Subject: Standard-size digital servo for model helicopters

Hello,

We make radio equipment for model helicopters and want a standard-size digital servo for our .30 to .50 glow and 600-size electric machines. It will work the swashplate and throttle. We expect to build 30,000 a year.

It runs from the receiver on 4.8 to 6.0 V and may draw 11 W at 6 V. We need a stall torque of 0.71 N·m at 6 V and 0.61 N·m at 4.8 V. A quarter of the 6 V figure must be held for a whole flight. Unloaded, it should turn 60° in 0.14 s at 6 V. The drive and its supports must stand 0.77 N·m, together with 35 N sideways at the tip of the output shaft. Play at the output, when new, should stay under 1°.

The command is a 1 to 2 ms pulse every 20 ms, for 60° each way. Even unpowered, the output must not turn right round, and whatever limits it must bear the stall torque.

The servo goes into an opening of 41.5 × 20.5 mm in a thin frame plate, and may be tipped in lead end first. It hangs on rubber grommets in four 4.5 mm holes, on a pattern of 49 × 10 mm. There is 30 mm of room below the mounting face and 20 mm above it, shaft included. Mass may reach 55 g.

Our arms fit a shaft with 23 vee serrations of 90°, 5.9 mm across on a 5.25 mm root, and an M3 screw. The lead needs at least 230 mm and our three-way plug at 2.54 mm pitch, supply in the middle.

Expect constant vibration, dust, damp air and a film of exhaust oil, but no immersion.

Two limits on our side: our housing tools open in one straight line, without side slides, and our assemblers don't shim or match gears.

Regards,
Purchasing, radio equipment

## Design

**1. What the helicopter asks of the drive**

Two cases size the mechanics: 0.77 N·m at the output, and 35 N sideways at the shaft's tip. Stall lasts seconds, while a quarter of it lasts a flight, so heat in a closed case sets the steady rating. The opening leaves about 17 mm inside for motor and wheels.

**2. Upright motor, gears stacked above it**

A motor lying along the case would need a right-angle mesh, whose depth must be set at assembly. Nobody shims here, so the motor stands upright and all gears are spur gears.

Five separate shaft lines in a row would need centre distances of 9 + 9 + 9 + 10.75 = 37.75 mm, plus 8 mm of motor and 8.4 mm of wheel at the ends. That is 54 mm in a 41.5 mm opening. The train therefore folds back on itself over three lines: motor at x = -9.25, centre at -0.25 and output at 10.5. The position sensor stands beside the motor, under the output. The board lies below both.

**3. Four meshes, 226.8:1**

A 16 × 17 mm brushed motor is about the widest that fits. It gives 5.6 mN·m stalled, at 1.9 A, and runs at 18,000 rpm unloaded. Per ampere, the output gets 5.6 / 1.9 × 226.8 × 0.65 = 0.43 N·m, taking 65% efficiency.

Three meshes would need about 6.1:1 each. Even at module 0.3, a wheel for a ten-tooth pinion would be 18.3 mm at the pitch circle, too wide for the 17.4 mm chamber. Four meshes fit:

| Mesh | Teeth | Module |
|---|---|---|
| Motor pinion to nylon wheel | 10:50 | 0.3 |
| First pinion to hat wheel | 11:49 | 0.3 |
| Second pinion to third wheel | 10:35 | 0.4 |
| Third pinion to output gear | 11:32 | 0.5 |

The first mesh carries only 5.6 / 1.5 = 3.7 N, so its wheel is nylon, which is light and quiet at motor speed. The last carries 0.77 / 0.008 = 96 N. The two slow meshes have 25° teeth for thick roots.

Every metal gear is tempered 42CrMo4. On slow wheels of brass, flank pressure at stall would be an estimated 750 to 780 MPa, and brass first yields near 550. In a second mesh all of brass, 12 N on 1.3 mm of face would give about 600. Hard stalls would then add play. Steel on steel is stiffer, which raises the pressure 1.23 times, and 0.77 N·m instead of stall raises it 1.04 times. That makes 780 × 1.23 × 1.04 = 1,000 MPa, and this steel first yields near 1,500. It also gives less in a press fit, so the two steel wheels and the stop pin are pressed with 0.01 mm on the diameter, and the lower bearing with 0.008 mm.

**4. A hat over the motor pinion**

The second gear shares the motor's axis. Hung on a longer motor shaft, its 45 N would act about 10 mm above the motor's boss and bend 1.5 mm steel to about 1,400 MPa. Instead a turret on the deck bridges the motor pinion and holds a fixed 1.5 mm pin, whose other end stands in the gear cover. The hat wheel drops over the turret with 0.3 mm a side. The turret is open toward the nylon wheel, which slides in sideways.

The centre pin carries about 140 N. Taken at the middle of its 10.8 mm span, that bends a 2 mm pin to 480 MPa; a 1.5 mm pin would see 1,140 MPa. The upper end takes the larger share, up to 90 N. Brass bushes 5 mm across bear on 1 mm of plastic past the lead-in, at 18 MPa; the bare pin would give 32 even over the full 1.4 mm.

**5. Two ball bearings on a short shaft**

The upper bearing, 6 × 10 × 3, sits in the gear cover. The lower, 5 × 9 × 3, nests 1.8 mm into the output gear and rides on a hollow spigot of the deck. With 8.9 mm between their middles, the lower one takes about 83 N from the teeth and 26 N from the arm. That makes about 110 N against a static rating of 169 N. The shaft floats 0.2 mm, so the case screws can't clamp the bearings.

The output gear is steel, so its serrations are greased against rust. Its shaft is weakest in twist at the groove below the serrations, 5.2 mm outside and 3 mm inside. There 0.77 N·m gives 31 MPa in shear.

**6. Sensing the angle and stopping the turn**

A potentiometer reads the output directly, so play in the train doesn't enter its reading. Its shaft passes through the spigot into two sprung acetal jaws in the output gear. A plain slot would need clearance, which the loop would see as lost motion.

A hardened 1.5 mm pin in the output gear meets blocks in the gear cover at ±95°. At 0.77 N·m it pushes with 0.77 / 0.0059 = 130 N, a mean of 36 MPa over the pin's 1.5 × 2.4 mm outline. A round pin first touches a flat block along a line, where the pressure is higher.

**7. Three case parts on four screws**

The case is PA6-GF30: stiff, and resistant to oil. It splits at z = 3.5 and 24.5 mm, so each part opens straight. The lead's notch lies across the lower seam and needs no slide. Lips locate both seams and hinder dust. The lugs belong to the gear cover, which also holds the upper bearing, so the arm's side load has a short path to the frame. Their holes open outward through 3 mm slots, for grommets.

**8. Power, board and lead**

The board carries a controller, a four-transistor bridge and a 3.3 V regulator. The controller chops motor current at 1.67 A. A resettable fuse, which holds 0.75 A and trips at 1.5 A, ends a long stall at 6 V and leaves the controller running. At 4.8 V a stall draws only 1.43 A, so there the firmware must ease off. Motor tabs and potentiometer legs solder straight into the board, so the lead has the only loose wires. An NBR strain relief, squeezed in its notch as the case closes, grips that lead.

**Making 30,000 a year**

- Case parts, nylon wheel and potentiometer drive: injection moulded. The case's walls have draft along the pull, but for the 2.5 mm of end wall below the lugs.
- Metal gears: turned from tempered bar, then hobbed. On every pinion but the motor's, the teeth are turned down to a splined stub, onto which a wheel is pressed; the same hobbing serves teeth and joint.
- Bushes: turned. Strain relief: moulded rubber.
- Label and foam pad: die cut. Board: etched and populated.
- Bought: motor, potentiometer, two bearings, hardened pins, thread-forming screws, lead and plug.

**Assembly and service**

1. Press the lower bush into the deck. Screw the potentiometer underneath, and glue in the motor with its pinion on. A peg sets the motor's angle and polarity.
2. Fit the board with its lead and strain relief attached, and solder it from below.
3. Slide in the first gear, set both pins, and lower the second gear over the turret.
4. Centre the potentiometer. Fit the output gear, with its lower bearing, jaws and stop pin already pressed in and the pin toward the lead. Then add the third gear, which overlaps it.
5. Lower the gear cover with its bush and bearing. Close the bottom cover and drive four 2 × 28 screws from below.
6. Apply the label, grease the serrations, push the plug's housing onto the lead's crimped contacts, and test.

Each gear stack has 0.25 mm of end play, so none needs a shim. Grease goes on teeth and pins as they go in. For service, the same four screws free both covers and the gears lift out, the first one once its pin is drawn. The motor is glued and soldered, so it isn't a quick replacement.

**Check against the brief**

| Target | Verdict |
|---|---|
| 0.71 N·m at 6 V, 0.61 at 4.8 V | To be tested; 1.67 and 1.43 A × 0.43 give 0.72 and 0.61 |
| A quarter held for a flight | To be tested; 0.5 A gives 0.21 N·m, with 0.8 W in the winding |
| 60° in 0.14 s | Likely missed; 18,000 rpm gives 476°/s before losses, and 429°/s is needed on average. That is 0.126 s at full speed, and spinning up the 4.5 g rotor adds about 0.02 s. The motor must be faster, with its current limit raised to keep the torque, or its rotor lighter, then tested |
| 11 W at 6 V | To be tested; 1.67 × 6 = 10 W, plus under 0.1 W for the controller |
| Stand 0.77 N·m and 35 N | To be tested; the steel flanks reach about 1,000 MPa and first yield near 1,500 |
| Play under 1° | To be tested; estimated 0.7° |
| 60° each way, limited turn | To be tested; stops at ±95° leave room for it, but their strength at stall isn't proven: bending at the blocks' roots must be worked out before release. The firmware that answers the pulse isn't in the model yet |
| Frame opening | Met for the body, 41 × 20; the rubber strain relief stands 4 mm past the opening, so tipping it in is to be tested |
| 30 mm below, 20 mm above | Met: 27 and 16.7 |
| Holes, serrations, M3, plug | Met: 4.5 mm on 49 × 10; 23 vees of 90°, 5.9 on 5.25 mm; M3, 6 mm deep; three ways at 2.54 mm, supply in the middle |
| Lead 230 mm | Met: 255 |
| 55 g | To be weighed; estimated about 50 g |
| Vibration, dust, damp, oil | To be tested; the seams have lips, not seals |
| Straight-opening tools, no shims | Met: each case part opens along z; stacks have 0.25 mm of end play, and meshes still run with shafts 0.03 mm too close |

**Weak spots**

- The stops are meant for stall torque, not for a blow at full speed. Firmware must keep the output off them; until it is written and proven, this stays open.
- There is no brake; holding a position takes current.

design.py (build123d, millimetres) builds the pieces and their assembly, and ends with product, the parts list, where each made piece names the folder of its shop programs. Its other words: bodies: what moves as one, the first standing still; joins: how the copies of a body hold; joints: a tree, each at 0 in the pose drawn; flexible: thin and springy; stops: copies that meet at the end of a range; couples: gears, screws, belts and cables; cables: drawn only; order: each copy with the way it comes from, and how far; show: about six seconds of the product at work; part_of: the larger machine; yearly: how many are made in a year; spec: the ratings, loads, sizes and flows of such a product; drives: what moves each axis; tools: tool points with their payload. Part 1 of 2:

FILE: design.py
"""Standard-size digital helicopter servo: brushed motor, four spur meshes, output on two ball bearings."""

import math

from build123d import *


# ---- Case
CASE_L, CASE_W, CASE_R = 41, 20, 0.9
LOWER_SEAM, DECK = 3.5, 24.5
CASE_TAPER, SEAM_EDGE = 0.2, 0.15  # a side, from the lower seam in to the upper; the chamfer that marks the upper
DRAFT = math.degrees(math.atan(CASE_TAPER / (DECK - LOWER_SEAM)))
WALL, INSIDE_R = 1.2, 0.4
LEAD_IN, SLIP, BURIED = 0.3, 0.02, 0.3  # chamfer at a seat, play a side at a pilot, a rib's root in its wall
LIP_W, LIP_H, LIP_PLAY, LIP_LEAD = 0.85, 0.6, 0.05, 3  # locating lips at both seams
SIDE_LIP_L, END_LIP_L, LIP_GAP = 30, 9, 7  # the gap clears the nylon wheel
SCREW_X, SCREW_Y, COLUMN_R = 18, 7.5, 1.95
SCREW_D, SCREW_HOLE, PILOT_D, PILOT_DEPTH = 2, 2.2, 1.7, 7
HEAD_D, HEAD_H, SCREW_PITCH = 3.5, 0.8, 0.6  # low pan head
CASE_SCREW_L, CASE_SCREW_THREAD, POT_SCREW_L = 28, 8, 6
DECK_L, DECK_W, DECK_R = CASE_L - 2 * CASE_TAPER, CASE_W - 2 * CASE_TAPER, CASE_R - CASE_TAPER

# ---- Bottom cover
RELIEF, RELIEF_H, RELIEF_R, FOOT_R = 4.5, 1, 2, 0.9
BOTTOM_DRAFT, BOTTOM_EDGE = 2, 0.3

# ---- Middle case
DECK_UNDER = 22.6
MOUTH_L, MOUTH_W, MOUTH_COLUMN_R = 38.5, 17.5, 2
CRADLE_DEPTH, CRADLE_WALL, CRADLE_W, GLUE_GAP = 8, 0.9, 12, 0.05
RIB = 0.85
LEDGE_X, LEDGE_Y = 7, 6.8
TURRET_D, TURRET_CEILING, TURRET_ROOF, TURRET_TOP = 7.4, 27.5, 28.7, 30.6
PIN_BOSS_D = 3.5
NYLON_ROOM_R, NYLON_SLIDE = 8, 0.5  # the nylon wheel slides so far to pass under the turret's boss
TIE_W, TIE_H = 2, 0.6
SHOULDER_D, SPIGOT_BORE = 5.9, 3.3
PEG_R, PEG_D, PEG_H = 5, 1.5, 0.8  # one peg under the deck sets the motor's angle and polarity

# ---- Gear cover
SIDE_DRAFT, WALL_DRAFT, END_DRAFT = 2, 1, 0.6
LUG_UNDER, LUG_T, LUG_SPAN, LUG_W, LUG_R, LUG_BLEND = 27, 2.4, 55, 17.6, 0.8, 0.5
MOUNT_X, MOUNT_Y, MOUNT_D, MOUNT_SLOT = 24.5, 5, 4.5, 3  # standard servo mount, for rubber grommets
GUSSET_W, GUSSET_TOP, GUSSET_TOE = 1.8, 31.3, 27.2
RIDGE_X, RIDGE_TOP = 19.5, 33.4
HOOD_W, HOOD_TOP, HOOD_NOSE, HOOD_KNEE, HOOD_CREST_X, HOOD_EDGE = 17.6, 36.8, 33, (-14.5, 35.6), -7.5, 0.3
CHEEK = [(-RIDGE_X, 32.9), (5.5, 36.9), (9, 36.9), (17.8, 33.3), (RIDGE_X, 33.3)]
CHEEK_BEVEL_Y, CHEEK_BEVEL = 9.1, 0.8
PAD_BASE, PAD_TOP, PAD_R, PAD_EDGE = 33.5, 37.7, 1.6, 0.5
PAD_FOOT, PAD_CROWN = (-17, 19.1, 16.7), (-15, 18.6, 15.6)  # front x, rear x, width
LABEL_X, LABEL_L, LABEL_W, LABEL_R, LABEL_T, LABEL_SUNK, LABEL_PLAY = -9.4, 9, 13.8, 1, 0.2, 0.15, 0.1
SHIELD_H = 0.25
SHIELD = [(-3.5, 5.1), (2, 6.8), (10.5, 7.2), (15.6, 6.6), (17.6, 4.2), (18, 0)]
FIN_COUNT, FIN_PITCH, FIN_W, FIN_H, FIN_X, FIN_END_R = 5, 1.9, 0.9, 0.2, -2.9, 8.3
BOSS_D, BOSS_TOP, BOSS_EDGE, RING_D, COVER_TOP, SHAFT_HOLE = 12.6, 39.4, 0.8, 10.2, 39.7, 6.3
BOSS_TAPER = 0.1
ROOM_L, ROOM_W = 38.5, 17.4
OUTPUT_ROOM_R, OUTPUT_ROOM_TOP = 8.6, 32.8
COLLAR_D, BEARING_RELIEF_D, BEARING_RELIEF_H = 12.2, 8.4, 0.15
PIN_BOSS_UNDER, BUSH_BOSS_D = 35.5, 7
STOP_W, STOP_IN, STOP_UNDER = 2.5, 5.1, 32.8

# ---- Gear train: (module, teeth, profile shift, thinning for backlash, pressure angle)
# Each mesh still runs with its shafts 0.03 too close, as near as the moulds hold them; teeth, pins and bearings leave 0.7 degrees of play at the output.
SLOW_THIN, FAST_THIN, NYLON_THIN = 0.015, 0.025, 0.09
NYLON_SWELL = 0.1  # the nylon wheel is moulded this much small, and grows to size in room air
MOTOR_PINION, NYLON_WHEEL = (0.3, 10, 0.35, FAST_THIN, 20), (0.3, 50, -0.35, NYLON_THIN, 20)
FIRST_PINION, HAT_WHEEL = (0.3, 11, 0.4, FAST_THIN, 20), (0.3, 49, -0.4, FAST_THIN, 20)
# The two slow meshes have 25 degree teeth, for thick roots
SECOND_PINION, THIRD_WHEEL = (0.4, 10, 0.2, SLOW_THIN, 25), (0.4, 35, -0.2, SLOW_THIN, 25)
THIRD_PINION, OUTPUT_WHEEL = (0.5, 11, 0.2, SLOW_THIN, 25), (0.5, 32, -0.2, SLOW_THIN, 25)
OUTPUT_X = 10.5
CENTRE_X = OUTPUT_X - OUTPUT_WHEEL[0] * (OUTPUT_WHEEL[1] + THIRD_PINION[1]) / 2
MOTOR_X = CENTRE_X - HAT_WHEEL[0] * (HAT_WHEEL[1] + FIRST_PINION[1]) / 2
PIN_D, CENTRE_PIN_D, EDGE = 1.5, 2, 0.1
RUNNING, PUSH, PRESS = 0.015, 0.005, 0.01  # fits on the diameter
CENTRE_BORE, SHORT_BORE, PRESS_BORE = CENTRE_PIN_D + RUNNING, PIN_D + RUNNING, PIN_D - PRESS
CENTRE_PIN_Z, CENTRE_PIN_L, SHORT_PIN_Z, SHORT_PIN_L = 23.1, 14, 28.8, 8
BUSH_D, BUSH_L, BUSH_BORE = 5, 1.6, CENTRE_PIN_D + PUSH  # spreads the centre pin's load into deck and cover
SEAT_GRIP = 0.06  # the seats of bushes, upper bearing and potentiometer drive are this much under them
BUSH_SEAT, THRUST_TOP = BUSH_D - SEAT_GRIP, CENTRE_PIN_Z + BUSH_L
END_PLAY, LIFT, FILM = 0.25, 0.1, 0.05  # play between deck and cover; of it, under each stack and between two gears
STUB_GRIP, NYLON_GRIP = 0.01, 0.08  # a wheel's splined hole is this much under its pinion's stub
MOTOR_PINION_Z, MOTOR_PINION_L = 24.4, 2.6
FIRST_Z, FIRST_L, FIRST_STUB_D, FIRST_STUB_L, NYLON_T = THRUST_TOP + LIFT, 3.25, 3.5, 1.25, 1.2
SECOND_Z, SECOND_L, SECOND_STUB_D, SECOND_STUB_L = TURRET_TOP + LIFT, PIN_BOSS_UNDER - TURRET_TOP - END_PLAY, 4.1, 1.7
HAT_Z, HAT_RIM_T, HAT_D, HAT_BORE, HAT_CROWN_T = 26.4, 1.3, 9.7, 8, 1.6
THIRD_Z, THIRD_L = FIRST_Z + FIRST_L + FILM, PIN_BOSS_UNDER - THRUST_TOP - FIRST_L - END_PLAY
THIRD_STUB_D, THIRD_STUB_L, THIRD_T = 5.6, 2.6, 2.55
HAT_H = SECOND_Z + SECOND_STUB_L - HAT_Z

# ---- Output gear
OUTPUT_Z, OUTPUT_T = 28, 4.4
NECK_D = 6.5
SPLINE_TEETH, SPLINE_VEE, SPLINE_ROOT_D, SPLINE_ROOT_W = 23, 90, 5.25, 0.1  # JR 23-tooth servo spline, vee serrations
SPLINE_D, SPLINE_Z, SPLINE_TOP, SPLINE_CHAMFER = 5.9, 40.4, 43.7, 0.35
GROOVE_D, GROOVE_W = 5.2, 0.5  # the serrations run out into this groove
ARM_SCREW, ARM_PITCH, ARM_MOUTH, ARM_THREAD, ARM_DRILL_DEPTH = 3, 0.5, 3.6, 6, 7.5  # M3 arm screw
UPPER_BEARING, UPPER_Z = (6, 10, 3), 35.7  # MR106ZZ
LOWER_BEARING, LOWER_Z = (5, 9, 3), 26.8  # MR95ZZ: static rating 169 N, against about 110 N at 0.77 N m with 35 N on the arm
JOURNAL_D = UPPER_BEARING[0] - 0.01  # g6, slides through the bearing as the cover goes on
SPIGOT_D = LOWER_BEARING[0] - PUSH
SHAFT_FLOAT = 0.2  # under the upper bearing, so that the case screws can't clamp the two bearings
RECESS_D = LOWER_BEARING[1] - 0.008  # M7 bearing seat
STOP_R, STOP_PIN_L, STOP_PIN_IN, STOP_BORE, TRAVEL = 5.9, 6, 3.2, PRESS_BORE, 95  # the pin stands in a blind hole, close under the cover
DRILL_POINT = 118

# ---- Potentiometer drive: two sprung jaws take the shaft's flats without play, and let it lie off centre
DRIVE_Z = LOWER_Z + LOWER_BEARING[2] + 0.2
DRIVE_D, DRIVE_T = 8, 0.8
DRIVE_SEAT = DRIVE_D - SEAT_GRIP
JAW_D, JAW_W, JAW_L, JAW_LAND, JAW_GRIP = 3.8, 2.2, 3.2, 0.8, 0.15  # each jaw is drawn JAW_GRIP into its flat, and presses with about 3 N
WINDOW_L, WINDOW_W, JAW_ROOM_D, JAW_ROOM_H = 3.4, 2.2, 4.4, 3.8
KEY_R, KEY_D, KEY_H, KEY_HOLE, KEY_HOLE_DEPTH = 3.15, 1, 0.7, 1.05, 0.8  # a peg that sets the jaws square to the stop pin

# ---- Motor, potentiometer and board
MOTOR_D, MOTOR_L, MOTOR_BOSS_D, MOTOR_BOSS_H, MOTOR_TAIL_D, MOTOR_TAIL_H = 16, 17, 5, 1.4, 4, 1.2
ARMATURE_D, ARMATURE_L, ARMATURE_SLOT, COMMUTATOR_D, COMMUTATOR_L, AIR_GAP, CAN_FRONT, CAN_BACK = 11, 10, 1.2, 3.5, 3, 0.25, 1, 1.5
TAB_Y, TAB_W, TAB_T, TAB_L, TAB_HOLE = 5.8, 1, 0.3, 2.3, 1.2
POT_W, POT_H, POT_BUSH_D, POT_BUSH_H, POT_SHAFT_D, POT_FLATS, POT_FLATS_L, POT_SHAFT_TOP = 10, 7, 4.4, 0.8, 3, 2, 4.7, 34.2
POT_EAR_X, POT_EAR_W, POT_EAR_T, POT_PILOT_DEPTH = -7.6, 4.2, 1.2, 5.4
POT_FLOOR, UNIT_PLAY = 1, 0.05
POT_Z = DECK_UNDER - 0.1  # it seats on its ear alone
POT_LEG_PITCH, POT_LEG_Y, POT_LEG_W, POT_TIP_W, POT_TIP_L, POT_LEG_L = 2, 4.6, 1.2, 0.6, 2.3, 12.2
BOARD_Z, BOARD_L, BOARD_W, BOARD_T, BOARD_R, BOARD_HOLE = 4.1, 30.8, 15.2, 1, 1, 4.4
POT_PAD_HOLE = 1
LEAD_PAD_X, LEAD_PAD_PITCH, LEAD_PAD_HOLE = 12.6, 2.1, 0.9
FOAM_X, FOAM_L, FOAM_W, FOAM_T, FOAM_R = 7.5, 6.5, 7, 4, 1  # drawn free; squeezed by 28%, it holds the board on its ledges

# ---- Lead
WIRE_D = 1.6
SLOT_W, SLOT_H = 3 * WIRE_D + 0.2, WIRE_D + 0.2  # the lead slides through its strain relief until the case is closed
NOTCH_W, NOTCH_H = 6.6, 3.4
NECK_H = 4  # the closed notch shuts the slot and squeezes the rubber by a fifth, onto the lead
NECK_L = (CASE_L - MOUTH_L) / 2 + 2 * SLIP
FLANGE_W, FLANGE_H, FLANGE_T = 8.6, 4.4, 1
BOOT_L, BOOT_ROOT, BOOT_TIP, BOOT_R = 3.2, (7.4, 3.9), (6.8, 3.5), 1.2
PLUG_L, PLUG_W, PLUG_H, PLUG_KEY, PLUG_PITCH, PLUG_SOCKET = 14, 7.9, 2.7, 0.7, 2.54, 1  # JR servo plug
PLUG_X, PLUG_Y = 76, 3  # the lead is drawn shorter than its 255 mm

UP = (Align.CENTER, Align.CENTER, Align.MIN)
DOWN = (Align.CENTER, Align.CENTER, Align.MAX)
SCREWS = [(sx * SCREW_X, sy * SCREW_Y) for sx in (-1, 1) for sy in (-1, 1)]


def level(z):
    return Plane.XY.offset(z)


def across(y):
    """The upright plane at y, with the case's x and z as its axes."""
    return Plane.XZ.offset(-y)


def drafted(sketch, height, angle):
    """A level sketch extruded by height, its walls leaning in by angle (out, if negative)."""
    solids = []
    for face in sketch.faces():
        prism = Solid.extrude(face, (0, 0, height))
        walls = [f for f in prism.faces() if abs(f.normal_at().Z) < 0.5]
        solids.append(prism.draft(walls, Plane((0, 0, face.center().Z), z_dir=(0, 0, math.copysign(1, height))), angle))
    return solids


def tip_d(gear):
    module, teeth, shift, *_ = gear
    return module * (teeth + 2 + 2 * shift)


def root_d(gear):
    module, teeth, shift, *_ = gear
    return module * (teeth - 2.5 + 2 * shift)


def point_h(d):
    return d / 2 / math.tan(math.radians(DRILL_POINT / 2))


def polar(r, degrees):
    return r * math.cos(math.radians(degrees)), r * math.sin(math.radians(degrees))


def gear_outline(gear, outside=None, root=None):
    """Involute teeth with round roots, the first on +x; outside cuts their tips down."""
    module, teeth, shift, thin, pressure_angle = gear
    alpha, pitch_r = math.radians(pressure_angle), module * teeth / 2
    base_r, root_r, tip_r = pitch_r * math.cos(alpha), (root or root_d(gear)) / 2, (outside or tip_d(gear)) / 2
    thickness = module * (math.pi / 2 + 2 * shift * math.tan(alpha)) - thin
    start_r = max(base_r, root_r + 0.3 * module)

    def spot(r, tooth, side):
        roll = math.acos(min(base_r / r, 1))
        half = thickness / (2 * pitch_r) + math.tan(alpha) - alpha - math.tan(roll) + roll
        return polar(r, 360 * tooth / teeth + side * math.degrees(half))

    with BuildLine(mode=Mode.PRIVATE) as tooth:
        for side in (-1, 1):
            ThreePointArc(*[spot(r, 0, side) for r in (start_r, (start_r + tip_r) / 2, tip_r)])
        ThreePointArc(*[spot(tip_r, 0, side) for side in (-1, 0, 1)])
        ThreePointArc(spot(start_r, 0, 1), spot(root_r, 0.5, 0), spot(start_r, 1, -1))
    outline = Face(Wire([edge.rotate(Axis.Z, 360 * k / teeth) for k in range(teeth) for edge in tooth.edges()]))
    return outline if outline.normal_at().Z > 0 else -outline


def tooth_spaces(gear):
    """What the hob takes from a blank."""
    return Face(Wire.make_circle(tip_d(gear)), [gear_outline(gear, tip_d(gear) + 0.02).outer_wire()])


def spline_outline():
    """The serrated shaft in plan: a vee groove with a flat root between each two teeth."""
    depth = SPLINE_D - SPLINE_ROOT_D
    root, mouth = SPLINE_ROOT_W / 2, SPLINE_ROOT_W / 2 + 0.6 * depth * math.tan(math.radians(SPLINE_VEE / 2))
    with BuildSketch(mode=Mode.PRIVATE) as outline:
        Circle(SPLINE_D / 2)
        with PolarLocations(SPLINE_ROOT_D / 2, SPLINE_TEETH, 180 / SPLINE_TEETH):
            Polygon((0, -root), (0.6 * depth, -mouth), (0.6 * depth, mouth), (0, root), align=None, mode=Mode.SUBTRACT)
    return outline.face()


def stub_hole(gear, stub_d, grip=STUB_GRIP):
    """The splined hole by which a wheel is pressed onto its pinion."""
    return gear_outline((*gear[:3], gear[3] + grip / 2, gear[4]), outside=stub_d - grip, root=root_d(gear) - grip)


def case_room(length, width, column_r=COLUMN_R, corner_r=INSIDE_R):
    """The inside of a case part in plan, with a screw column in each corner."""
    with BuildSketch(mode=Mode.PRIVATE) as room:
        Rectangle(length, width)
        with Locations(*[(x + math.copysign(column_r, x), y + math.copysign(column_r, y)) for x, y in SCREWS]):
            RectangleRounded(4 * column_r, 4 * column_r, column_r, mode=Mode.SUBTRACT)
        if corner_r:
            fillet([v for v in room.vertices() if math.isclose(abs(v.X), length / 2) or math.isclose(abs(v.Y), width / 2)], corner_r)
    return room.sketch


def hood_profile(inset=0.0):
    """The hood from the side: an arch up from the nose, then level."""
    nose, crest = (-RIDGE_X + inset, HOOD_NOSE - inset * 0.6), (HOOD_CREST_X, HOOD_TOP - inset)
    with BuildSketch(mode=Mode.PRIVATE) as profile:
        with BuildLine():
            ThreePointArc(nose, (HOOD_KNEE[0] + inset * 0.35, HOOD_KNEE[1] - inset * 0.95), crest)
            Polyline(crest, (CASE_L / 2, crest[1]), (CASE_L / 2, GUSSET_TOP - 1), (nose[0], GUSSET_TOP - 1), nose)
        make_face()
    return profile.sketch


def cheek_profile(drop):
    """The side cheeks' outline, lowered by drop."""
    top = [(-CASE_L, CHEEK[0][1]), *CHEEK, (CASE_L, CHEEK[-1][1])]
    with BuildSketch(mode=Mode.PRIVATE) as profile:
        Polygon((-CASE_L, DECK - 1), (CASE_L, DECK - 1), *[(x, z - drop) for x, z in reversed(top)], align=None)
    return profile.sketch


def cover_shell():
    """The gear cover's drafted walls; the ends stand upright below the lugs."""
    end = math.tan(math.radians(END_DRAFT))
    with BuildPart(mode=Mode.PRIVATE) as shell:
        with BuildSketch(Plane.YZ):
            Trapezoid(DECK_W, PAD_TOP - DECK, 90 - WALL_DRAFT, align=(Align.CENTER, Align.MIN))
        extrude(amount=CASE_L, both=True)
        with BuildSketch(Plane.XZ):
            half = [(DECK_L / 2, 0), (DECK_L / 2, LUG_UNDER - DECK), (DECK_L / 2 - end * (PAD_TOP - LUG_UNDER), PAD_TOP - DECK)]
            Polygon(*half, *[(-x, z) for x, z in reversed(half)], align=None)
        extrude(amount=CASE_W, both=True, mode=Mode.INTERSECT)
        fillet([e for e in shell.edges() if abs((e @ 1 - e @ 0).Z) > 1], DECK_R)
    return Pos(0, 0, DECK) * shell.part


def cover_hood():
    with BuildPart(mode=Mode.PRIVATE) as hood:
        with BuildSketch(level(HOOD_NOSE - 1), mode=Mode.PRIVATE) as plan:
            Rectangle(2 * RIDGE_X, HOOD_W)
        add(drafted(plan.sketch, PAD_TOP - HOOD_NOSE + 1, SIDE_DRAFT))
        with BuildSketch(Plane.XZ):
            add(hood_profile())
        extrude(amount=CASE_W, both=True, mode=Mode.INTERSECT)
        fillet([e for e in hood.edges() if e.center().Z > HOOD_NOSE + 0.5 and abs(e.center().Y) > 1 or e.center().Z > HOOD_TOP - 0.01 and e.center().X > OUTPUT_X], HOOD_EDGE)
    return hood.part


def cover_pad():
    with BuildPart(mode=Mode.PRIVATE) as pad:
        for z, (front, rear, width) in ((PAD_BASE, PAD_FOOT), (PAD_TOP, PAD_CROWN)):
            with BuildSketch(level(z)):
                with Locations(((front + rear) / 2, 0)):
                    Rectangle(rear - front, width)
        loft(ruled=True)
        fillet([e for e in pad.edges() if abs((e @ 1 - e @ 0).Z) > 1], PAD_R)
        fillet(pad.edges().group_by(Axis.Z)[-1], PAD_EDGE)
    return pad.part


def cover_room():
    """The gear chamber, one wall under the cheeks, the hood and the pad."""
    with BuildPart(mode=Mode.PRIVATE) as room:
        with BuildSketch(level(GUSSET_TOP - 1), mode=Mode.PRIVATE) as plan:
            Rectangle(2 * (RIDGE_X - WALL), HOOD_W - 2 * WALL)
        add(drafted(plan.sketch, PAD_TOP - GUSSET_TOP, SIDE_DRAFT / 2))
        with BuildSketch(Plane.XZ):
            add(hood_profile(WALL))
        extrude(amount=CASE_W, both=True, mode=Mode.INTERSECT)
        with BuildSketch(Plane.XZ):
            add(cheek_profile(WALL + 0.3))
        extrude(amount=CASE_W, both=True)
        with BuildSketch(level(GUSSET_TOP), mode=Mode.PRIVATE) as plan:
            with Locations(((PAD_CROWN[0] + PAD_CROWN[1]) / 2, 0)):
                RectangleRounded(PAD_CROWN[1] - PAD_CROWN[0] - WALL, PAD_CROWN[2] - 1.5 * WALL, PAD_R)
        add(drafted(plan.sketch, PAD_TOP - WALL - GUSSET_TOP, SIDE_DRAFT))
        with Locations((OUTPUT_X, 0, OUTPUT_ROOM_TOP)):
            Cylinder(OUTPUT_ROOM_R, 2, align=DOWN)
        with BuildSketch(level(DECK), mode=Mode.PRIVATE) as plan:
            add(case_room(ROOM_L, ROOM_W))
        add(drafted(plan.sketch, PAD_TOP - DECK, DRAFT), mode=Mode.INTERSECT)
    return room.part


def make_gear_cover():
    _, outside, width = UPPER_BEARING
    ceiling = PAD_TOP - WALL + BURIED
    with BuildPart() as cover:
        # Walls, cut to the bevelled cheeks, with a ridge along each end
        for y, drop in ((-CASE_W / 2 - 0.1, CHEEK_BEVEL), (-CHEEK_BEVEL_Y, 0), (CHEEK_BEVEL_Y, 0), (CASE_W / 2 + 0.1, CHEEK_BEVEL)):
            with BuildSketch(across(y)):
                add(cheek_profile(drop))
        loft(ruled=True)
        with BuildSketch(level(RIDGE_TOP)):
            Rectangle(2 * CASE_L, 2 * CASE_W)
            Rectangle(2 * RIDGE_X + 0.2, 2 * CASE_W, mode=Mode.SUBTRACT)
        extrude(amount=-2)
        add(cover_shell(), mode=Mode.INTERSECT)
        add(cover_hood())
        add(cover_pad())

        # Shield, its five ribs, and the label's recess
        with BuildSketch(level(PAD_TOP - PAD_EDGE)):
            with BuildLine():
                flank = Spline(*SHIELD, tangents=((1, 0.4), (0, -1)))
                mirror(flank, about=Plane.XZ)
                Line(SHIELD[0], (SHIELD[0][0], -SHIELD[0][1]))
            make_face()
        extrude(amount=PAD_EDGE + SHIELD_H)
        with BuildSketch(level(PAD_TOP + SHIELD_H)):
            with Locations((FIN_X, 0)), GridLocations(0, FIN_PITCH, 1, FIN_COUNT):
                Rectangle(FIN_END_R, FIN_W, align=(Align.MIN, Align.CENTER))
            with Locations((OUTPUT_X, 0)):
                Circle(FIN_END_R, mode=Mode.SUBTRACT)
        extrude(amount=FIN_H)
        with BuildSketch(level(PAD_TOP)):
            with Locations((LABEL_X, 0)):
                RectangleRounded(LABEL_L + 2 * LABEL_PLAY, LABEL_W + 2 * LABEL_PLAY, LABEL_R + LABEL_PLAY)
        extrude(amount=-LABEL_SUNK, mode=Mode.SUBTRACT)

        # Bearing boss with its ring
        with BuildSketch(Plane.XZ) as boss:
            with Locations((OUTPUT_X, PAD_TOP)):
                Polygon((0, 0), (BOSS_D / 2, 0), (BOSS_D / 2 - BOSS_TAPER, BOSS_TOP - PAD_TOP), (RING_D / 2, BOSS_TOP - PAD_TOP),
                        (RING_D / 2 - BOSS_TAPER, COVER_TOP - PAD_TOP), (0, COVER_TOP - PAD_TOP), align=None)
            fillet(boss.vertices().sort_by(Axis.X)[-2], BOSS_EDGE)
        revolve(axis=Axis((OUTPUT_X, 0, 0), (0, 0, 1)))

        # Lugs with open holes and gussets
        with BuildSketch(level(LUG_UNDER)) as lugs:
            RectangleRounded(LUG_SPAN, LUG_W, LUG_R)
            with GridLocations(2 * MOUNT_X, 2 * MOUNT_Y, 2, 2):
                Circle(MOUNT_D / 2, mode=Mode.SUBTRACT)
            with GridLocations(LUG_SPAN, 2 * MOUNT_Y, 2, 2):
                Rectangle(LUG_SPAN - 2 * MOUNT_X, MOUNT_SLOT, mode=Mode.SUBTRACT)
            fillet([v for v in lugs.vertices() if abs(v.X) > LUG_SPAN / 2 - 0.01 and abs(v.Y) < MOUNT_Y + MOUNT_D / 2], LUG_R / 2)
        extrude(amount=LUG_T)
        with BuildSketch(Plane.XZ):
            root, top = DECK_L / 2 - LUG_T * math.tan(math.radians(END_DRAFT)), LUG_UNDER + LUG_T
            with Locations((0, top)):
                Rectangle(2 * (root + LUG_BLEND), LUG_BLEND, align=(Align.CENTER, Align.MIN))
            with Locations((0, top + LUG_BLEND)), GridLocations(2 * (root + LUG_BLEND), 0, 2, 1):
                Circle(LUG_BLEND, mode=Mode.SUBTRACT)
        extrude(amount=LUG_W / 2, both=True)
        with BuildSketch(Plane.XZ):
            Polygon((-GUSSET_TOE, top), (GUSSET_TOE, top), (DECK_L / 2 - BURIED, GUSSET_TOP), (BURIED - DECK_L / 2, GUSSET_TOP), align=None)
        extrude(amount=GUSSET_W / 2, both=True)

        # Gear chamber with bearing collar, pin bosses and travel stops
        add(cover_room(), mode=Mode.SUBTRACT)
        with Locations((OUTPUT_X, 0, UPPER_Z)):
            Cylinder(COLLAR_D / 2, ceiling - UPPER_Z, align=UP)
        with Locations((MOTOR_X, 0, PIN_BOSS_UNDER)):
            Cylinder(PIN_BOSS_D / 2, ceiling - PIN_BOSS_UNDER, align=UP)
        with Locations((CENTRE_X, 0, UPPER_Z)):
            Cylinder(BUSH_BOSS_D / 2, ceiling - UPPER_Z, align=UP)
        with BuildSketch(level(STOP_UNDER), mode=Mode.PRIVATE) as plan:
            for side in (-1, 1):
                with Locations(Location((OUTPUT_X, 0), side * TRAVEL)), Locations((STOP_IN, side * (PIN_D + STOP_W) / 2)):
                    Rectangle(ROOM_W / 2 + BURIED - STOP_IN, STOP_W, align=(Align.MIN, Align.CENTER))
        add(drafted(plan.sketch, HOOD_TOP - BURIED - STOP_UNDER, -DRAFT))

        # Bearing seat, bush seat, pin socket and screw pilots
        with BuildSketch(Plane.XZ):
            seat = (outside - SEAT_GRIP) / 2
            with Locations((OUTPUT_X, UPPER_Z)):
                Polygon((0, -1), (seat + LEAD_IN, -1), (seat + LEAD_IN, 0), (seat, LEAD_IN), (seat, width), (BEARING_RELIEF_D / 2, width),
                        (BEARING_RELIEF_D / 2, width + BEARING_RELIEF_H), (SHAFT_HOLE / 2, width + BEARING_RELIEF_H),
                        (SHAFT_HOLE / 2, width + 2), (0, width + 2), align=None)
        revolve(axis=Axis((OUTPUT_X, 0, 0), (0, 0, 1)), mode=Mode.SUBTRACT)
        with Locations((CENTRE_X, 0, UPPER_Z)):
            Cylinder(BUSH_SEAT / 2, PIN_BOSS_UNDER + BUSH_L - UPPER_Z, align=UP, mode=Mode.SUBTRACT)
            Cone(BUSH_SEAT / 2 + 2 * EDGE, BUSH_SEAT / 2, LEAD_IN, align=UP, mode=Mode.SUBTRACT)
            Cylinder(CENTRE_PIN_D / 2 + EDGE, CENTRE_PIN_Z + CENTRE_PIN_L + 2 * LIFT - UPPER_Z, align=UP, mode=Mode.SUBTRACT)
        with Locations(Plane((MOTOR_X, 0, PIN_BOSS_UNDER), z_dir=(0, 0, -1))):
            CounterSinkHole(PIN_D / 2, PIN_D / 2 + LEAD_IN / 2, SHORT_PIN_Z + SHORT_PIN_L + 2 * LIFT - PIN_BOSS_UNDER, 90)
        with Locations(*[Plane((x, y, DECK), z_dir=(0, 0, -1)) for x, y in SCREWS]):
            CounterSinkHole(PILOT_D / 2, SCREW_HOLE / 2, PILOT_DEPTH, 60)
    return cover.part


def lips(length, width, ends):
    """Locating lips in plan, just inside a mouth of length x width; ends: the ends that have one."""
    with BuildSketch(mode=Mode.PRIVATE) as plan:
        with GridLocations(0, width - 2 * LIP_PLAY - LIP_W, 1, 2):
            Rectangle(SIDE_LIP_L, LIP_W)
        with Locations(*[(end * (length / 2 - LIP_PLAY - LIP_W / 2), 0) for end in ends]):
            Rectangle(LIP_W, END_LIP_L)
    return plan.sketch


def turret_room():
    """Where the motor pinion runs, above the deck."""
    with BuildPart(mode=Mode.PRIVATE) as room:
        with Locations((MOTOR_X, 0, DECK)):
            Cone(MOTOR_BOSS_D / 2 + SLIP, MOTOR_BOSS_D / 2 - SLIP, TURRET_CEILING - DECK, align=UP)
    return room.part


def make_middle_case():
    pocket_r, slope = MOTOR_D / 2 + GLUE_GAP, math.tan(math.radians(DRAFT))
    pot_seat = POT_Z - POT_H + POT_EAR_T
    with BuildPart() as case:
        # Even walls, widest at the open rim
        with BuildSketch(level(LOWER_SEAM), mode=Mode.PRIVATE) as plan:
            RectangleRounded(CASE_L, CASE_W, CASE_R)
        add(drafted(plan.sketch, DECK - LOWER_SEAM, DRAFT))
        chamfer(case.edges().group_by(Axis.Z)[-1], SEAM_EDGE)
        with BuildSketch(level(LOWER_SEAM), mode=Mode.PRIVATE) as plan:
            add(case_room(MOUTH_L, MOUTH_W, MOUTH_COLUMN_R, INSIDE_R + 2 * CASE_TAPER))
        room, = drafted(plan.sketch, DECK_UNDER - LOWER_SEAM, DRAFT)
        add(room.fillet(INSIDE_R, room.edges().group_by(Axis.Z)[-1]), mode=Mode.SUBTRACT)

        # Motor pocket: a curved cradle and three ribs with a lead-in, and the peg
        with BuildSketch(level(DECK_UNDER - CRADLE_DEPTH), mode=Mode.PRIVATE) as plan:
            with Locations((MOTOR_X, 0)):
                Circle(pocket_r + slope * CRADLE_DEPTH + CRADLE_WALL)
                Rectangle(MOTOR_D, CRADLE_W, align=(Align.MIN, Align.CENTER), mode=Mode.INTERSECT)
                Rectangle(RIB, MOUTH_W + 2 * BURIED)
                Rectangle(MOUTH_L / 2 + MOTOR_X + BURIED, RIB, align=(Align.MAX, Align.CENTER))
                Circle(pocket_r + slope * CRADLE_DEPTH, mode=Mode.SUBTRACT)
        add(drafted(plan.sketch, CRADLE_DEPTH, -DRAFT))
        with Locations((MOTOR_X, 0, DECK_UNDER - CRADLE_DEPTH)):
            mouth = pocket_r + slope * CRADLE_DEPTH + LEAD_IN
            Cone(mouth, mouth - 2 * LEAD_IN, 4 * LEAD_IN, align=UP, mode=Mode.SUBTRACT)
        with Locations((MOTOR_X - PEG_R, 0, DECK_UNDER)):
            Cylinder(PEG_D / 2, PEG_H, align=DOWN)
        chamfer(case.edges(Select.LAST).sort_by(Axis.Z)[0], LEAD_IN)

        # Ledges for the board, the potentiometer's boss and its tie
        with BuildSketch(level(BOARD_Z + BOARD_T), mode=Mode.PRIVATE) as plan:
            with Locations((LEDGE_X, 0)):
                Rectangle(RIB, MOUTH_W + 2 * BURIED)
                Rectangle(RIB, 2 * LEDGE_Y, mode=Mode.SUBTRACT)
        add(drafted(plan.sketch, DECK_UNDER - BOARD_Z - BOARD_T, -DRAFT))
        with BuildSketch(level(pot_seat), mode=Mode.PRIVATE) as plan:
            with Locations((OUTPUT_X + POT_EAR_X, 0)):
                Circle(SCREW_D)
        add(drafted(plan.sketch, DECK_UNDER - pot_seat, -DRAFT))
        with Locations((CENTRE_X - PIN_D / 2, 0, DECK_UNDER)):
            Box(OUTPUT_X + POT_EAR_X - CENTRE_X, TIE_W, TIE_H, align=(Align.MIN, Align.CENTER, Align.MAX))

        # On the deck: lips, the turret over the motor pinion and the bearing spigot
        with BuildSketch(level(DECK), mode=Mode.PRIVATE) as plan:
            add(lips(ROOM_L, ROOM_W, (-1, 1)))
            Rectangle(LIP_GAP, CASE_W, mode=Mode.SUBTRACT)
        add(drafted(plan.sketch, LIP_H, LIP_LEAD))
        with BuildSketch(level(DECK), mode=Mode.PRIVATE) as plan:
            with Locations((MOTOR_X, 0)):
                Circle(TURRET_D / 2)
            with Locations((CENTRE_X, 0)):
                Circle(NYLON_ROOM_R, mode=Mode.SUBTRACT)
        add(drafted(plan.sketch, TURRET_ROOF - DECK, DRAFT))
        with Locations((MOTOR_X, 0, TURRET_CEILING)):
            Cylinder(PIN_BOSS_D / 2, TURRET_TOP - TURRET_CEILING, align=UP)
        with BuildSketch(level(DECK)):
            with Locations((OUTPUT_X, 0)):
                Circle(SHOULDER_D / 2)
            with Locations((CENTRE_X + NYLON_SLIDE, 0)):
                Circle(tip_d(NYLON_WHEEL) / 2 + SLIP, mode=Mode.SUBTRACT)
        extrude(amount=LOWER_Z - DECK)
        with Locations((OUTPUT_X, 0, LOWER_Z)):
            Cylinder(SPIGOT_D / 2, LOWER_BEARING[2], align=UP)
        chamfer(case.edges(Select.LAST).sort_by(Axis.Z)[-1], LEAD_IN)

        # Bores
        with Locations((MOTOR_X, 0, DECK_UNDER)):
            Cylinder(MOTOR_BOSS_D / 2 + SLIP, DECK - DECK_UNDER, align=UP, mode=Mode.SUBTRACT)
        add(turret_room(), mode=Mode.SUBTRACT)
        with Locations((OUTPUT_X, 0, DECK_UNDER)):
            spigot = LOWER_Z + LOWER_BEARING[2] - DECK_UNDER
            Cone(SPIGOT_BORE / 2 + slope * spigot, SPIGOT_BORE / 2, spigot, align=UP, mode=Mode.SUBTRACT)
            Cylinder(POT_BUSH_D / 2 + SLIP, POT_BUSH_H + LIFT, align=UP, mode=Mode.SUBTRACT)
        with Locations((CENTRE_X, 0, DECK)):
            Hole(BUSH_SEAT / 2, DECK - CENTRE_PIN_Z)
            Cone(BUSH_SEAT / 2, BUSH_SEAT / 2 + 2 * EDGE, LEAD_IN, align=DOWN, mode=Mode.SUBTRACT)
        with Locations((MOTOR_X, 0, TURRET_TOP)):
            CounterSinkHole(PIN_D / 2, PIN_D / 2 + LEAD_IN / 2, TURRET_TOP - SHORT_PIN_Z, 90)
        with Locations(Plane((OUTPUT_X + POT_EAR_X, 0, pot_seat), z_dir=(0, 0, -1))):
            CounterSinkHole(PILOT_D / 2, SCREW_HOLE / 2, POT_PILOT_DEPTH, 60)
        half = (DECK - LOWER_SEAM) / 2
        with Locations(*[(x, y, LOWER_SEAM + half) for x, y in SCREWS]):
            Cone(SCREW_HOLE / 2, SCREW_HOLE / 2 + slope * half, half, align=UP, mode=Mode.SUBTRACT)
            Cone(SCREW_HOLE / 2 + slope * half, SCREW_HOLE / 2, half, align=DOWN, mode=Mode.SUBTRACT)
        with Locations((CASE_L / 2, 0, LOWER_SEAM)):
            Box(4 * WALL, NOTCH_W, NOTCH_H, mode=Mode.SUBTRACT)
    return case.part


def make_bottom_cover():
    with BuildPart() as cover:
        with BuildSketch(level(LOWER_SEAM), mode=Mode.PRIVATE) as plan:
            RectangleRounded(CASE_L, CASE_W, CASE_R)
        add(drafted(plan.sketch, RELIEF_H - LOWER_SEAM, BOTTOM_DRAFT))

        # The foot, with reliefs for the screw heads at its corners
        inset = 2 * (LOWER_SEAM - RELIEF_H) * math.tan(math.radians(BOTTOM_DRAFT))
        with BuildSketch(level(RELIEF_H), mode=Mode.PRIVATE) as plan:
            Rectangle(CASE_L - inset, CASE_W - inset)
            with GridLocations(CASE_L, CASE_W, 2, 2):
                RectangleRounded(2 * RELIEF, 2 * RELIEF, RELIEF_R, mode=Mode.SUBTRACT)
            fillet([v for axis in (Axis.X, Axis.Y) for end in (0, -1) for v in plan.vertices().group_by(axis)[end]], FOOT_R)
        add(drafted(plan.sketch, -RELIEF_H, BOTTOM_DRAFT))
        fillet(cover.edges().group_by(Axis.Z)[0], BOTTOM_EDGE)

        # Tray, lips, screw holes and the lead's notch
        with BuildSketch(level(LOWER_SEAM), mode=Mode.PRIVATE) as plan:
            add(case_room(MOUTH_L, MOUTH_W, COLUMN_R + WALL, 0))
        add(drafted(plan.sketch, WALL - LOWER_SEAM, DRAFT), mode=Mode.SUBTRACT)
        with BuildSketch(level(LOWER_SEAM), mode=Mode.PRIVATE) as plan:
            add(lips(MOUTH_L, MOUTH_W, (-1,)))
        add(drafted(plan.sketch, LIP_H, LIP_LEAD))
        with BuildSketch(level(LOWER_SEAM)):
            Rectangle(SIDE_LIP_L, MOUTH_W + BURIED)
            Rectangle((MOUTH_L + BURIED) / 2, END_LIP_L, align=(Align.MAX, Align.CENTER))
            Rectangle(MOUTH_L - 2 * (LIP_PLAY + LIP_W), MOUTH_W - 2 * (LIP_PLAY + LIP_W), mode=Mode.SUBTRACT)
        extrude(amount=WALL - LOWER_SEAM)
        with Locations(*[(x, y, LOWER_SEAM) for x, y in SCREWS]):
            Hole(SCREW_HOLE / 2)
        with Locations((CASE_L / 2, 0, LOWER_SEAM)):
            Box(4 * WALL, NOTCH_W, NOTCH_H, mode=Mode.SUBTRACT)
    return cover.part


def make_label():
    with BuildPart() as label:
        with BuildSketch():
            RectangleRounded(LABEL_L, LABEL_W, LABEL_R)
        extrude(amount=LABEL_T)
    return label.part


def make_output_gear():
    top, shoulder, spline = SPLINE_TOP - OUTPUT_Z, UPPER_Z - SHAFT_FLOAT - OUTPUT_Z, SPLINE_Z - OUTPUT_Z
    recess, drive = LOWER_Z + LOWER_BEARING[2] - OUTPUT_Z, DRIVE_Z + DRIVE_T - OUTPUT_Z
    tip, journal, groove = tip_d(OUTPUT_WHEEL) / 2, JOURNAL_D / 2, GROOVE_D / 2
    with BuildPart() as gear:
        with BuildSketch(Plane.XZ):
            Polygon((0, 0), (tip - 2 * EDGE, 0), (tip, 2 * EDGE), (tip, OUTPUT_T - 2 * EDGE), (tip - 2 * EDGE, OUTPUT_T), (NECK_D / 2, OUTPUT_T),
                    (NECK_D / 2, shoulder), (journal, shoulder), (journal, spline - GROOVE_W - journal + groove), (groove, spline - GROOVE_W), (groove, spline),
                    (SPLINE_D / 2, spline), (SPLINE_D / 2, top - SPLINE_CHAMFER), (SPLINE_D / 2 - SPLINE_CHAMFER, top), (0, top), align=None)
        revolve(axis=Axis.Z)

        # Wheel teeth and spline
        extrude(tooth_spaces(OUTPUT_WHEEL), OUTPUT_T, mode=Mode.SUBTRACT)
        with BuildSketch(level(spline)):
            Circle(SPLINE_D)
            add(spline_outline(), mode=Mode.SUBTRACT)
        extrude(amount=top - spline, mode=Mode.SUBTRACT)

        # Arm screw's hole
        with BuildSketch(Plane.XZ):
            core = (ARM_SCREW - ARM_PITCH) / 2
            Polygon((0, top), (0, top - ARM_DRILL_DEPTH - point_h(2 * core)), (core, top - ARM_DRILL_DEPTH), (core, top - ARM_THREAD),
                    (ARM_SCREW / 2, top - ARM_THREAD), (ARM_SCREW / 2, top - (ARM_MOUTH - ARM_SCREW) / 2), (ARM_MOUTH / 2, top), align=None)
        revolve(axis=Axis.Z, mode=Mode.SUBTRACT)

        # Seats for the lower bearing and the potentiometer drive, room for its jaws, holes for its peg and the stop pin
        with BuildSketch(Plane.XZ):
            r, seat = RECESS_D / 2, DRIVE_SEAT / 2
            Polygon((0, 0), (r + 2 * EDGE, 0), (r, 2 * EDGE), (r, recess), (seat + EDGE, recess), (seat, recess + EDGE), (seat, drive),
                    (JAW_ROOM_D / 2, drive), (JAW_ROOM_D / 2, drive + JAW_ROOM_H), (0, drive + JAW_ROOM_H), align=None)
        revolve(axis=Axis.Z, mode=Mode.SUBTRACT)
        with Locations((KEY_R, 0, drive + KEY_HOLE_DEPTH)):
            Cylinder(KEY_HOLE / 2, KEY_HOLE_DEPTH, align=DOWN, mode=Mode.SUBTRACT)
            Cone(KEY_HOLE / 2, 0, point_h(KEY_HOLE), align=UP, mode=Mode.SUBTRACT)
        with Locations((STOP_R, 0, OUTPUT_T - STOP_PIN_IN)):
            Cylinder(STOP_BORE / 2, STOP_PIN_IN, align=UP, mode=Mode.SUBTRACT)
            Cone(0, STOP_BORE / 2, point_h(STOP_BORE), align=DOWN, mode=Mode.SUBTRACT)
    return gear.part


def jaw_gap():
    """The way for the potentiometer's shaft: a flared window in the drive's disc, narrowing between the jaws."""
    tips, top = POT_FLATS / 2 - JAW_GRIP, DRIVE_T + JAW_L
    half = [(WINDOW_W / 2 + LEAD_IN, 0), (WINDOW_W / 2, LEAD_IN), (tips + SLIP / 2, top - JAW_LAND), (tips, top)]
    with BuildPart(mode=Mode.PRIVATE) as gap:
        with BuildSketch(Plane.YZ):
            Polygon(*half, *[(-y, z) for y, z in reversed(half)], align=None)
        extrude(amount=WINDOW_L / 2, both=True)
    return gap.part


def make_potentiometer_drive():
    with BuildPart() as drive:
        Cylinder(DRIVE_D / 2, DRIVE_T, align=UP)
        chamfer(drive.edges().sort_by(Axis.Z)[-1], 2 * EDGE)
        with BuildSketch(level(DRIVE_T), mode=Mode.PRIVATE) as plan:
            Circle(JAW_D / 2)
            Rectangle(JAW_W, JAW_D, mode=Mode.INTERSECT)
        add(drafted(plan.sketch, JAW_L, DRAFT))
        add(jaw_gap(), mode=Mode.SUBTRACT)
        with Locations((KEY_R, 0, DRIVE_T)):
            Cylinder(KEY_D / 2, KEY_H, align=UP)
        chamfer(drive.edges(Select.LAST).sort_by(Axis.Z)[-1], 2 * EDGE)
    return drive.part


def make_pin_bush():
    """The face that the gears run against is on top."""
    with BuildPart() as bush:
        Cylinder(BUSH_D / 2, BUSH_L, align=UP)
        chamfer(bush.edges().filter_by(GeomType.CIRCLE), EDGE)
        with Locations((0, 0, BUSH_L)):
            CounterSinkHole(BUSH_BORE / 2, BUSH_BORE / 2 + 2 * EDGE, counter_sink_angle=90)
    return bush.part


def pinion(gear, length, bore, stub_d=None, stub_l=0.0):
    """A hobbed pinion on z = 0; at its upper end the teeth are turned down to a splined stub."""
    tip = tip_d(gear) / 2
    end = [(tip, length - stub_l), (stub_d / 2, length - stub_l), (stub_d / 2, length - EDGE), (stub_d / 2 - EDGE, length)] if stub_d else [(tip, length - EDGE), (tip - EDGE, length)]
    with BuildPart() as part:
        with BuildSketch(Plane.XZ):
            Polygon((bore / 2, 0), (tip - EDGE, 0), (tip, EDGE), *end, (bore / 2 + EDGE, length), (bore / 2, length - EDGE), align=None)
        revolve(axis=Axis.Z)
        extrude(tooth_spaces(gear), length, mode=Mode.SUBTRACT)
    return part.part


def make_motor_pinion():
    return pinion(MOTOR_PINION, MOTOR_PINION_L, PRESS_BORE)


def make_first_pinion():
    return pinion(FIRST_PINION, FIRST_L, CENTRE_BORE, FIRST_STUB_D, FIRST_STUB_L)


def make_second_pinion():
    return pinion(SECOND_PINION, SECOND_L, SHORT_BORE, SECOND_STUB_D, SECOND_STUB_L)


def make_third_pinion():
    return pinion(THIRD_PINION, THIRD_L, CENTRE_BORE, THIRD_STUB_D, THIRD_STUB_L)


def make_nylon_wheel():
    with BuildPart() as wheel:
        with BuildSketch():
            add(gear_outline(NYLON_WHEEL, outside=tip_d(NYLON_WHEEL) - NYLON_SWELL, root=root_d(NYLON_WHEEL) - NYLON_SWELL))
            add(stub_hole(FIRST_PINION, FIRST_STUB_D, NYLON_GRIP), mode=Mode.SUBTRACT)
        extrude(amount=NYLON_T)
    return wheel.part


def make_hat_wheel():
    tip, ceiling = tip_d(HAT_WHEEL) / 2, HAT_H - HAT_CROWN_T
    with BuildPart() as wheel:
        with BuildSketch(Plane.XZ):
            Polygon((0, ceiling), (HAT_BORE / 2, ceiling), (HAT_BORE / 2, 2 * EDGE), (HAT_BORE / 2 + 2 * EDGE, 0), (tip - EDGE, 0), (tip, EDGE), (tip, HAT_RIM_T - EDGE),
                    (tip - EDGE, HAT_RIM_T), (HAT_D / 2, HAT_RIM_T), (HAT_D / 2, HAT_H - 3 * EDGE), (HAT_D / 2 - 3 * EDGE, HAT_H), (0, HAT_H), align=None)
        revolve(axis=Axis.Z)
        extrude(tooth_spaces(HAT_WHEEL), HAT_RIM_T, mode=Mode.SUBTRACT)
        with BuildSketch(level(HAT_H)):
            add(stub_hole(SECOND_PINION, SECOND_STUB_D))
        extrude(amount=-HAT_CROWN_T, mode=Mode.SUBTRACT)
    return wheel.part


def make_third_wheel():
    with BuildPart() as wheel:
        Cylinder(tip_d(THIRD_WHEEL) / 2, THIRD_T, align=UP)
        chamfer(wheel.edges().filter_by(GeomType.CIRCLE), EDGE)
        extrude(tooth_spaces(THIRD_WHEEL), THIRD_T, mode=Mode.SUBTRACT)
        extrude(stub_hole(THIRD_PINION, THIRD_STUB_D), THIRD_T, mode=Mode.SUBTRACT)
    return wheel.part


def dowel(d, length):
    with BuildPart() as pin:
        Cylinder(d / 2, length, align=UP)
        chamfer(pin.edges().filter_by(GeomType.CIRCLE), d / 10)
    return pin.part


def make_centre_pin():
    return dowel(CENTRE_PIN_D, CENTRE_PIN_L)


def make_short_pin():
    return dowel(PIN_D, SHORT_PIN_L)


def make_stop_pin():
    return dowel(PIN_D, STOP_PIN_L)


def bearing_ring(bearing, outer):
    """The inner ring, or the outer ring with its balls and shields."""
    bore, outside, width = bearing
    land, section = bore / 2 + 0.22 * (outside - bore) / 2, (outside - bore) / 2
    with BuildPart() as ring:
        Cylinder(outside / 2 if outer else land, width, align=UP)
        Cylinder(land + 0.03 if outer else bore / 2, width, align=UP, mode=Mode.SUBTRACT)
        chamfer(ring.edges().filter_by(GeomType.CIRCLE).group_by(SortBy.RADIUS)[-1 if outer else 0], EDGE)
        if outer:
            with Locations((0, 0, 0), (0, 0, width)):
                Cylinder(outside / 2 - 0.22 * section, 0.3, mode=Mode.SUBTRACT)
    return ring.part


def make_upper_inner_ring():
    return bearing_ring(UPPER_BEARING, False)


def make_upper_outer_ring():
    return bearing_ring(UPPER_BEARING, True)


def make_lower_inner_ring():
    return bearing_ring(LOWER_BEARING, False)


def make_lower_outer_ring():
    return bearing_ring(LOWER_BEARING, True)


def make_motor():
    """Can, magnets and brush cap; the front face, with its one locating hole, is z = 0."""
    with BuildPart() as motor:
        Cylinder(MOTOR_D / 2, MOTOR_L, align=DOWN)
        fillet(motor.edges().group_by(Axis.Z)[-1], 0.6)
        Cylinder(MOTOR_BOSS_D / 2, MOTOR_BOSS_H, align=UP)
        chamfer(motor.edges().group_by(Axis.Z)[-1], LEAD_IN)
        with Locations((0, 0, -MOTOR_L)):
            Cylinder(MOTOR_TAIL_D / 2, MOTOR_TAIL_H, align=DOWN)
            with GridLocations(0, 2 * TAB_Y, 1, 2):
                Box(TAB_W, TAB_T, TAB_L, align=DOWN)
            Cylinder(PIN_D / 2 + SLIP, MOTOR_L + MOTOR_BOSS_H, align=UP, mode=Mode.SUBTRACT)
        with Locations((0, 0, -CAN_FRONT)):
            Cylinder(ARMATURE_D / 2 + AIR_GAP, MOTOR_L - CAN_FRONT - CAN_BACK, align=DOWN, mode=Mode.SUBTRACT)
        with Locations((-PEG_R, 0, 0)):
            Hole(PEG_D / 2 + 2 * SLIP, CAN_FRONT)
    return motor.part


def make_motor_rotor():
    """Shaft, three-pole armature and commutator."""
    with BuildPart() as rotor:
        with Locations((0, 0, UNIT_PLAY - MOTOR_L)):
            Cylinder(PIN_D / 2, MOTOR_L - UNIT_PLAY + MOTOR_PINION_Z + MOTOR_PINION_L - DECK_UNDER, align=UP)
        chamfer(rotor.edges().filter_by(GeomType.CIRCLE), EDGE)
        with BuildSketch(level(-2 * CAN_FRONT)):
            Circle(ARMATURE_D / 2)
            with PolarLocations(ARMATURE_D / 2, 3, 90):
                Rectangle(ARMATURE_D / 2, ARMATURE_SLOT, mode=Mode.SUBTRACT)
        extrude(amount=-ARMATURE_L)
        with Locations((0, 0, -2 * CAN_FRONT - ARMATURE_L)):
            Cylinder(COMMUTATOR_D / 2, COMMUTATOR_L, align=DOWN)
    return rotor.part


def make_potentiometer():
    """Body with its pilot bush, fixing ear and three legs that reach through the board; the upper face is z = 0."""
    with BuildPart() as pot:
        with BuildSketch():
            RectangleRounded(POT_W, POT_W, 0.8)
        extrude(amount=-POT_H)
        Cylinder(POT_BUSH_D / 2, POT_BUSH_H, align=UP)
        with BuildSketch(level(-POT_H)):
            SlotCenterPoint((POT_EAR_X / 2, 0), (POT_EAR_X, 0), POT_EAR_W)
            with Locations((POT_EAR_X, 0)):
                Circle(SCREW_HOLE / 2, mode=Mode.SUBTRACT)
        extrude(amount=POT_EAR_T)
        with Locations((0, POT_LEG_Y, -POT_H)), GridLocations(POT_LEG_PITCH, 0, 3, 1):
            Box(POT_LEG_W, TAB_T, POT_LEG_L - POT_TIP_L, align=DOWN)
            Box(POT_TIP_W, TAB_T, POT_LEG_L, align=DOWN)
        chamfer(pot.edges().filter_by(Axis.Y).group_by(Axis.Z)[0], 2 * EDGE)
        with Locations((0, 0, POT_FLOOR - POT_H)):
            Cylinder(POT_SHAFT_D / 2 + SLIP, POT_H + POT_BUSH_H, align=UP, mode=Mode.SUBTRACT)
    return pot.part

def make_potentiometer_shaft():
    top = POT_SHAFT_TOP - POT_Z
    with BuildPart() as shaft:
        with Locations((0, 0, POT_FLOOR - POT_H + UNIT_PLAY)):
            Cylinder(POT_SHAFT_D / 2, top - POT_FLATS_L + POT_H - POT_FLOOR - UNIT_PLAY, align=UP)
        with BuildSketch(level(top)):
            Circle(POT_SHAFT_D / 2)
            Rectangle(POT_SHAFT_D + 1, POT_FLATS, mode=Mode.INTERSECT)
        extrude(amount=-POT_FLATS_L)
        chamfer(shaft.edges().group_by(Axis.Z)[-1], LEAD_IN)
    return shaft.part


def make_board():
    with BuildPart() as board:
        with BuildSketch():
            RectangleRounded(BOARD_L, BOARD_W, BOARD_R)
            with Locations((MOTOR_X, 0)):
                Circle(BOARD_HOLE / 2, mode=Mode.SUBTRACT)
                with GridLocations(0, 2 * TAB_Y, 1, 2):
                    Circle(TAB_HOLE / 2, mode=Mode.SUBTRACT)
            with Locations((OUTPUT_X, POT_LEG_Y)), GridLocations(POT_LEG_PITCH, 0, 3, 1):
                Circle(POT_PAD_HOLE / 2, mode=Mode.SUBTRACT)
            with Locations((LEAD_PAD_X, 0)), GridLocations(0, LEAD_PAD_PITCH, 1, 3):
                Circle(LEAD_PAD_HOLE / 2, mode=Mode.SUBTRACT)
        extrude(amount=BOARD_T)
    return board.part


def make_foam_pad():
    with BuildPart() as pad:
        with BuildSketch():
            RectangleRounded(FOAM_L, FOAM_W, FOAM_R)
        extrude(amount=FOAM_T)
    return pad.part


def lead_way(before=0.0, after=0.0):
    """The slot through the strain relief, flared where the lead goes in; it runs on past the two ends by before and after."""
    tip = NECK_L + FLANGE_T + BOOT_L
    stations = [(-FLANGE_T - before, 0), (tip - 4 * LEAD_IN, 0), (tip, 2 * LEAD_IN)] + [(tip + after, 2 * LEAD_IN)] * bool(after)
    with BuildPart(mode=Mode.PRIVATE) as way:
        for x, flare in stations:
            with BuildSketch(Plane.YZ.offset(x)):
                SlotOverall(SLOT_W + flare, SLOT_H + flare)
        loft(ruled=True)
    return way.part


def make_strain_relief():
    """Two flanges on a neck, and a tapered boot; x = 0 is the case wall's inner face."""
    with BuildPart() as relief:
        with BuildSketch(Plane.YZ):
            Rectangle(NOTCH_W, NECK_H)
        extrude(amount=NECK_L)
        with BuildSketch(Plane.YZ.offset(-FLANGE_T), Plane.YZ.offset(NECK_L)):
            RectangleRounded(FLANGE_W, FLANGE_H, BOOT_R / 2)
        extrude(amount=FLANGE_T)
        with BuildSketch(Plane.YZ.offset(NECK_L + FLANGE_T)):
            RectangleRounded(*BOOT_ROOT, BOOT_R)
        with BuildSketch(Plane.YZ.offset(NECK_L + FLANGE_T + BOOT_L)):
            RectangleRounded(*BOOT_TIP, BOOT_R)
        loft(ruled=True)
        add(lead_way(), mode=Mode.SUBTRACT)
    return relief.part


def make_plug():
    """Three sockets in a keyed housing; the wires enter at x = 0."""
    with BuildPart() as plug:
        Box(PLUG_L, PLUG_W, PLUG_H, align=(Align.MIN, Align.CENTER, Align.MIN))
        chamfer(plug.edges().filter_by(Axis.X).group_by(Axis.Z)[0], PLUG_KEY)
        with Locations((0, 0, PLUG_H / 2)), GridLocations(0, PLUG_PITCH, 1, 3):
            Box(4, WIRE_D + 0.2, WIRE_D + 0.2, mode=Mode.SUBTRACT)
        with Locations((PLUG_L, 0, PLUG_H / 2)), GridLocations(0, PLUG_PITCH, 1, 3):
            Box(PLUG_L - 2, PLUG_SOCKET, PLUG_SOCKET, mode=Mode.SUBTRACT)
        with Locations((PLUG_L / 2, 0, PLUG_H)), GridLocations(0, PLUG_PITCH, 1, 3):
            Box(4, WIRE_D, 0.8, mode=Mode.SUBTRACT)
    return plug.part


def screw(length):
    """Pan head with a cross recess; the shank points to -z."""
    with BuildPart() as part:
        Cylinder(SCREW_D / 2, length, align=DOWN)
        chamfer(part.edges().group_by(Axis.Z)[0], LEAD_IN)
        Cylinder(HEAD_D / 2, HEAD_H, align=UP)
        fillet(part.edges().group_by(Axis.Z)[-1], HEAD_H / 2)
        with BuildSketch(Plane.XZ, Plane.YZ):
            Polygon((-0.3, HEAD_H - 1), (0.3, HEAD_H - 1), (1, HEAD_H), (-1, HEAD_H), align=None)
        extrude(amount=0.22, both=True, mode=Mode.SUBTRACT)
    return part.part


def make_case_screw():
    return screw(CASE_SCREW_L)


def make_potentiometer_screw():
    return screw(POT_SCREW_L)


def on(x, z, turn=0, flipped=False):
    """A place in the plane of the three shaft lines."""
    return Pos(x, 0, z) * Rot(0, 0, turn) * Rot(180 * flipped, 0, 0)


def in_mesh(turn, gear, mate, side):
    """The angle at which mate meshes with a gear that stands at turn; side is the direction from the gear to its mate."""
    return (side + 180 + (180 + (side - turn) * gear[1]) / mate[1]) % 360


THIRD_TURN = in_mesh(0, OUTPUT_WHEEL, THIRD_PINION, 180)
SECOND_TURN = in_mesh(THIRD_TURN, THIRD_WHEEL, SECOND_PINION, 180)
FIRST_TURN = in_mesh(SECOND_TURN, HAT_WHEEL, FIRST_PINION, 0)
MOTOR_TURN = in_mesh(FIRST_TURN, NYLON_WHEEL, MOTOR_PINION, 180)
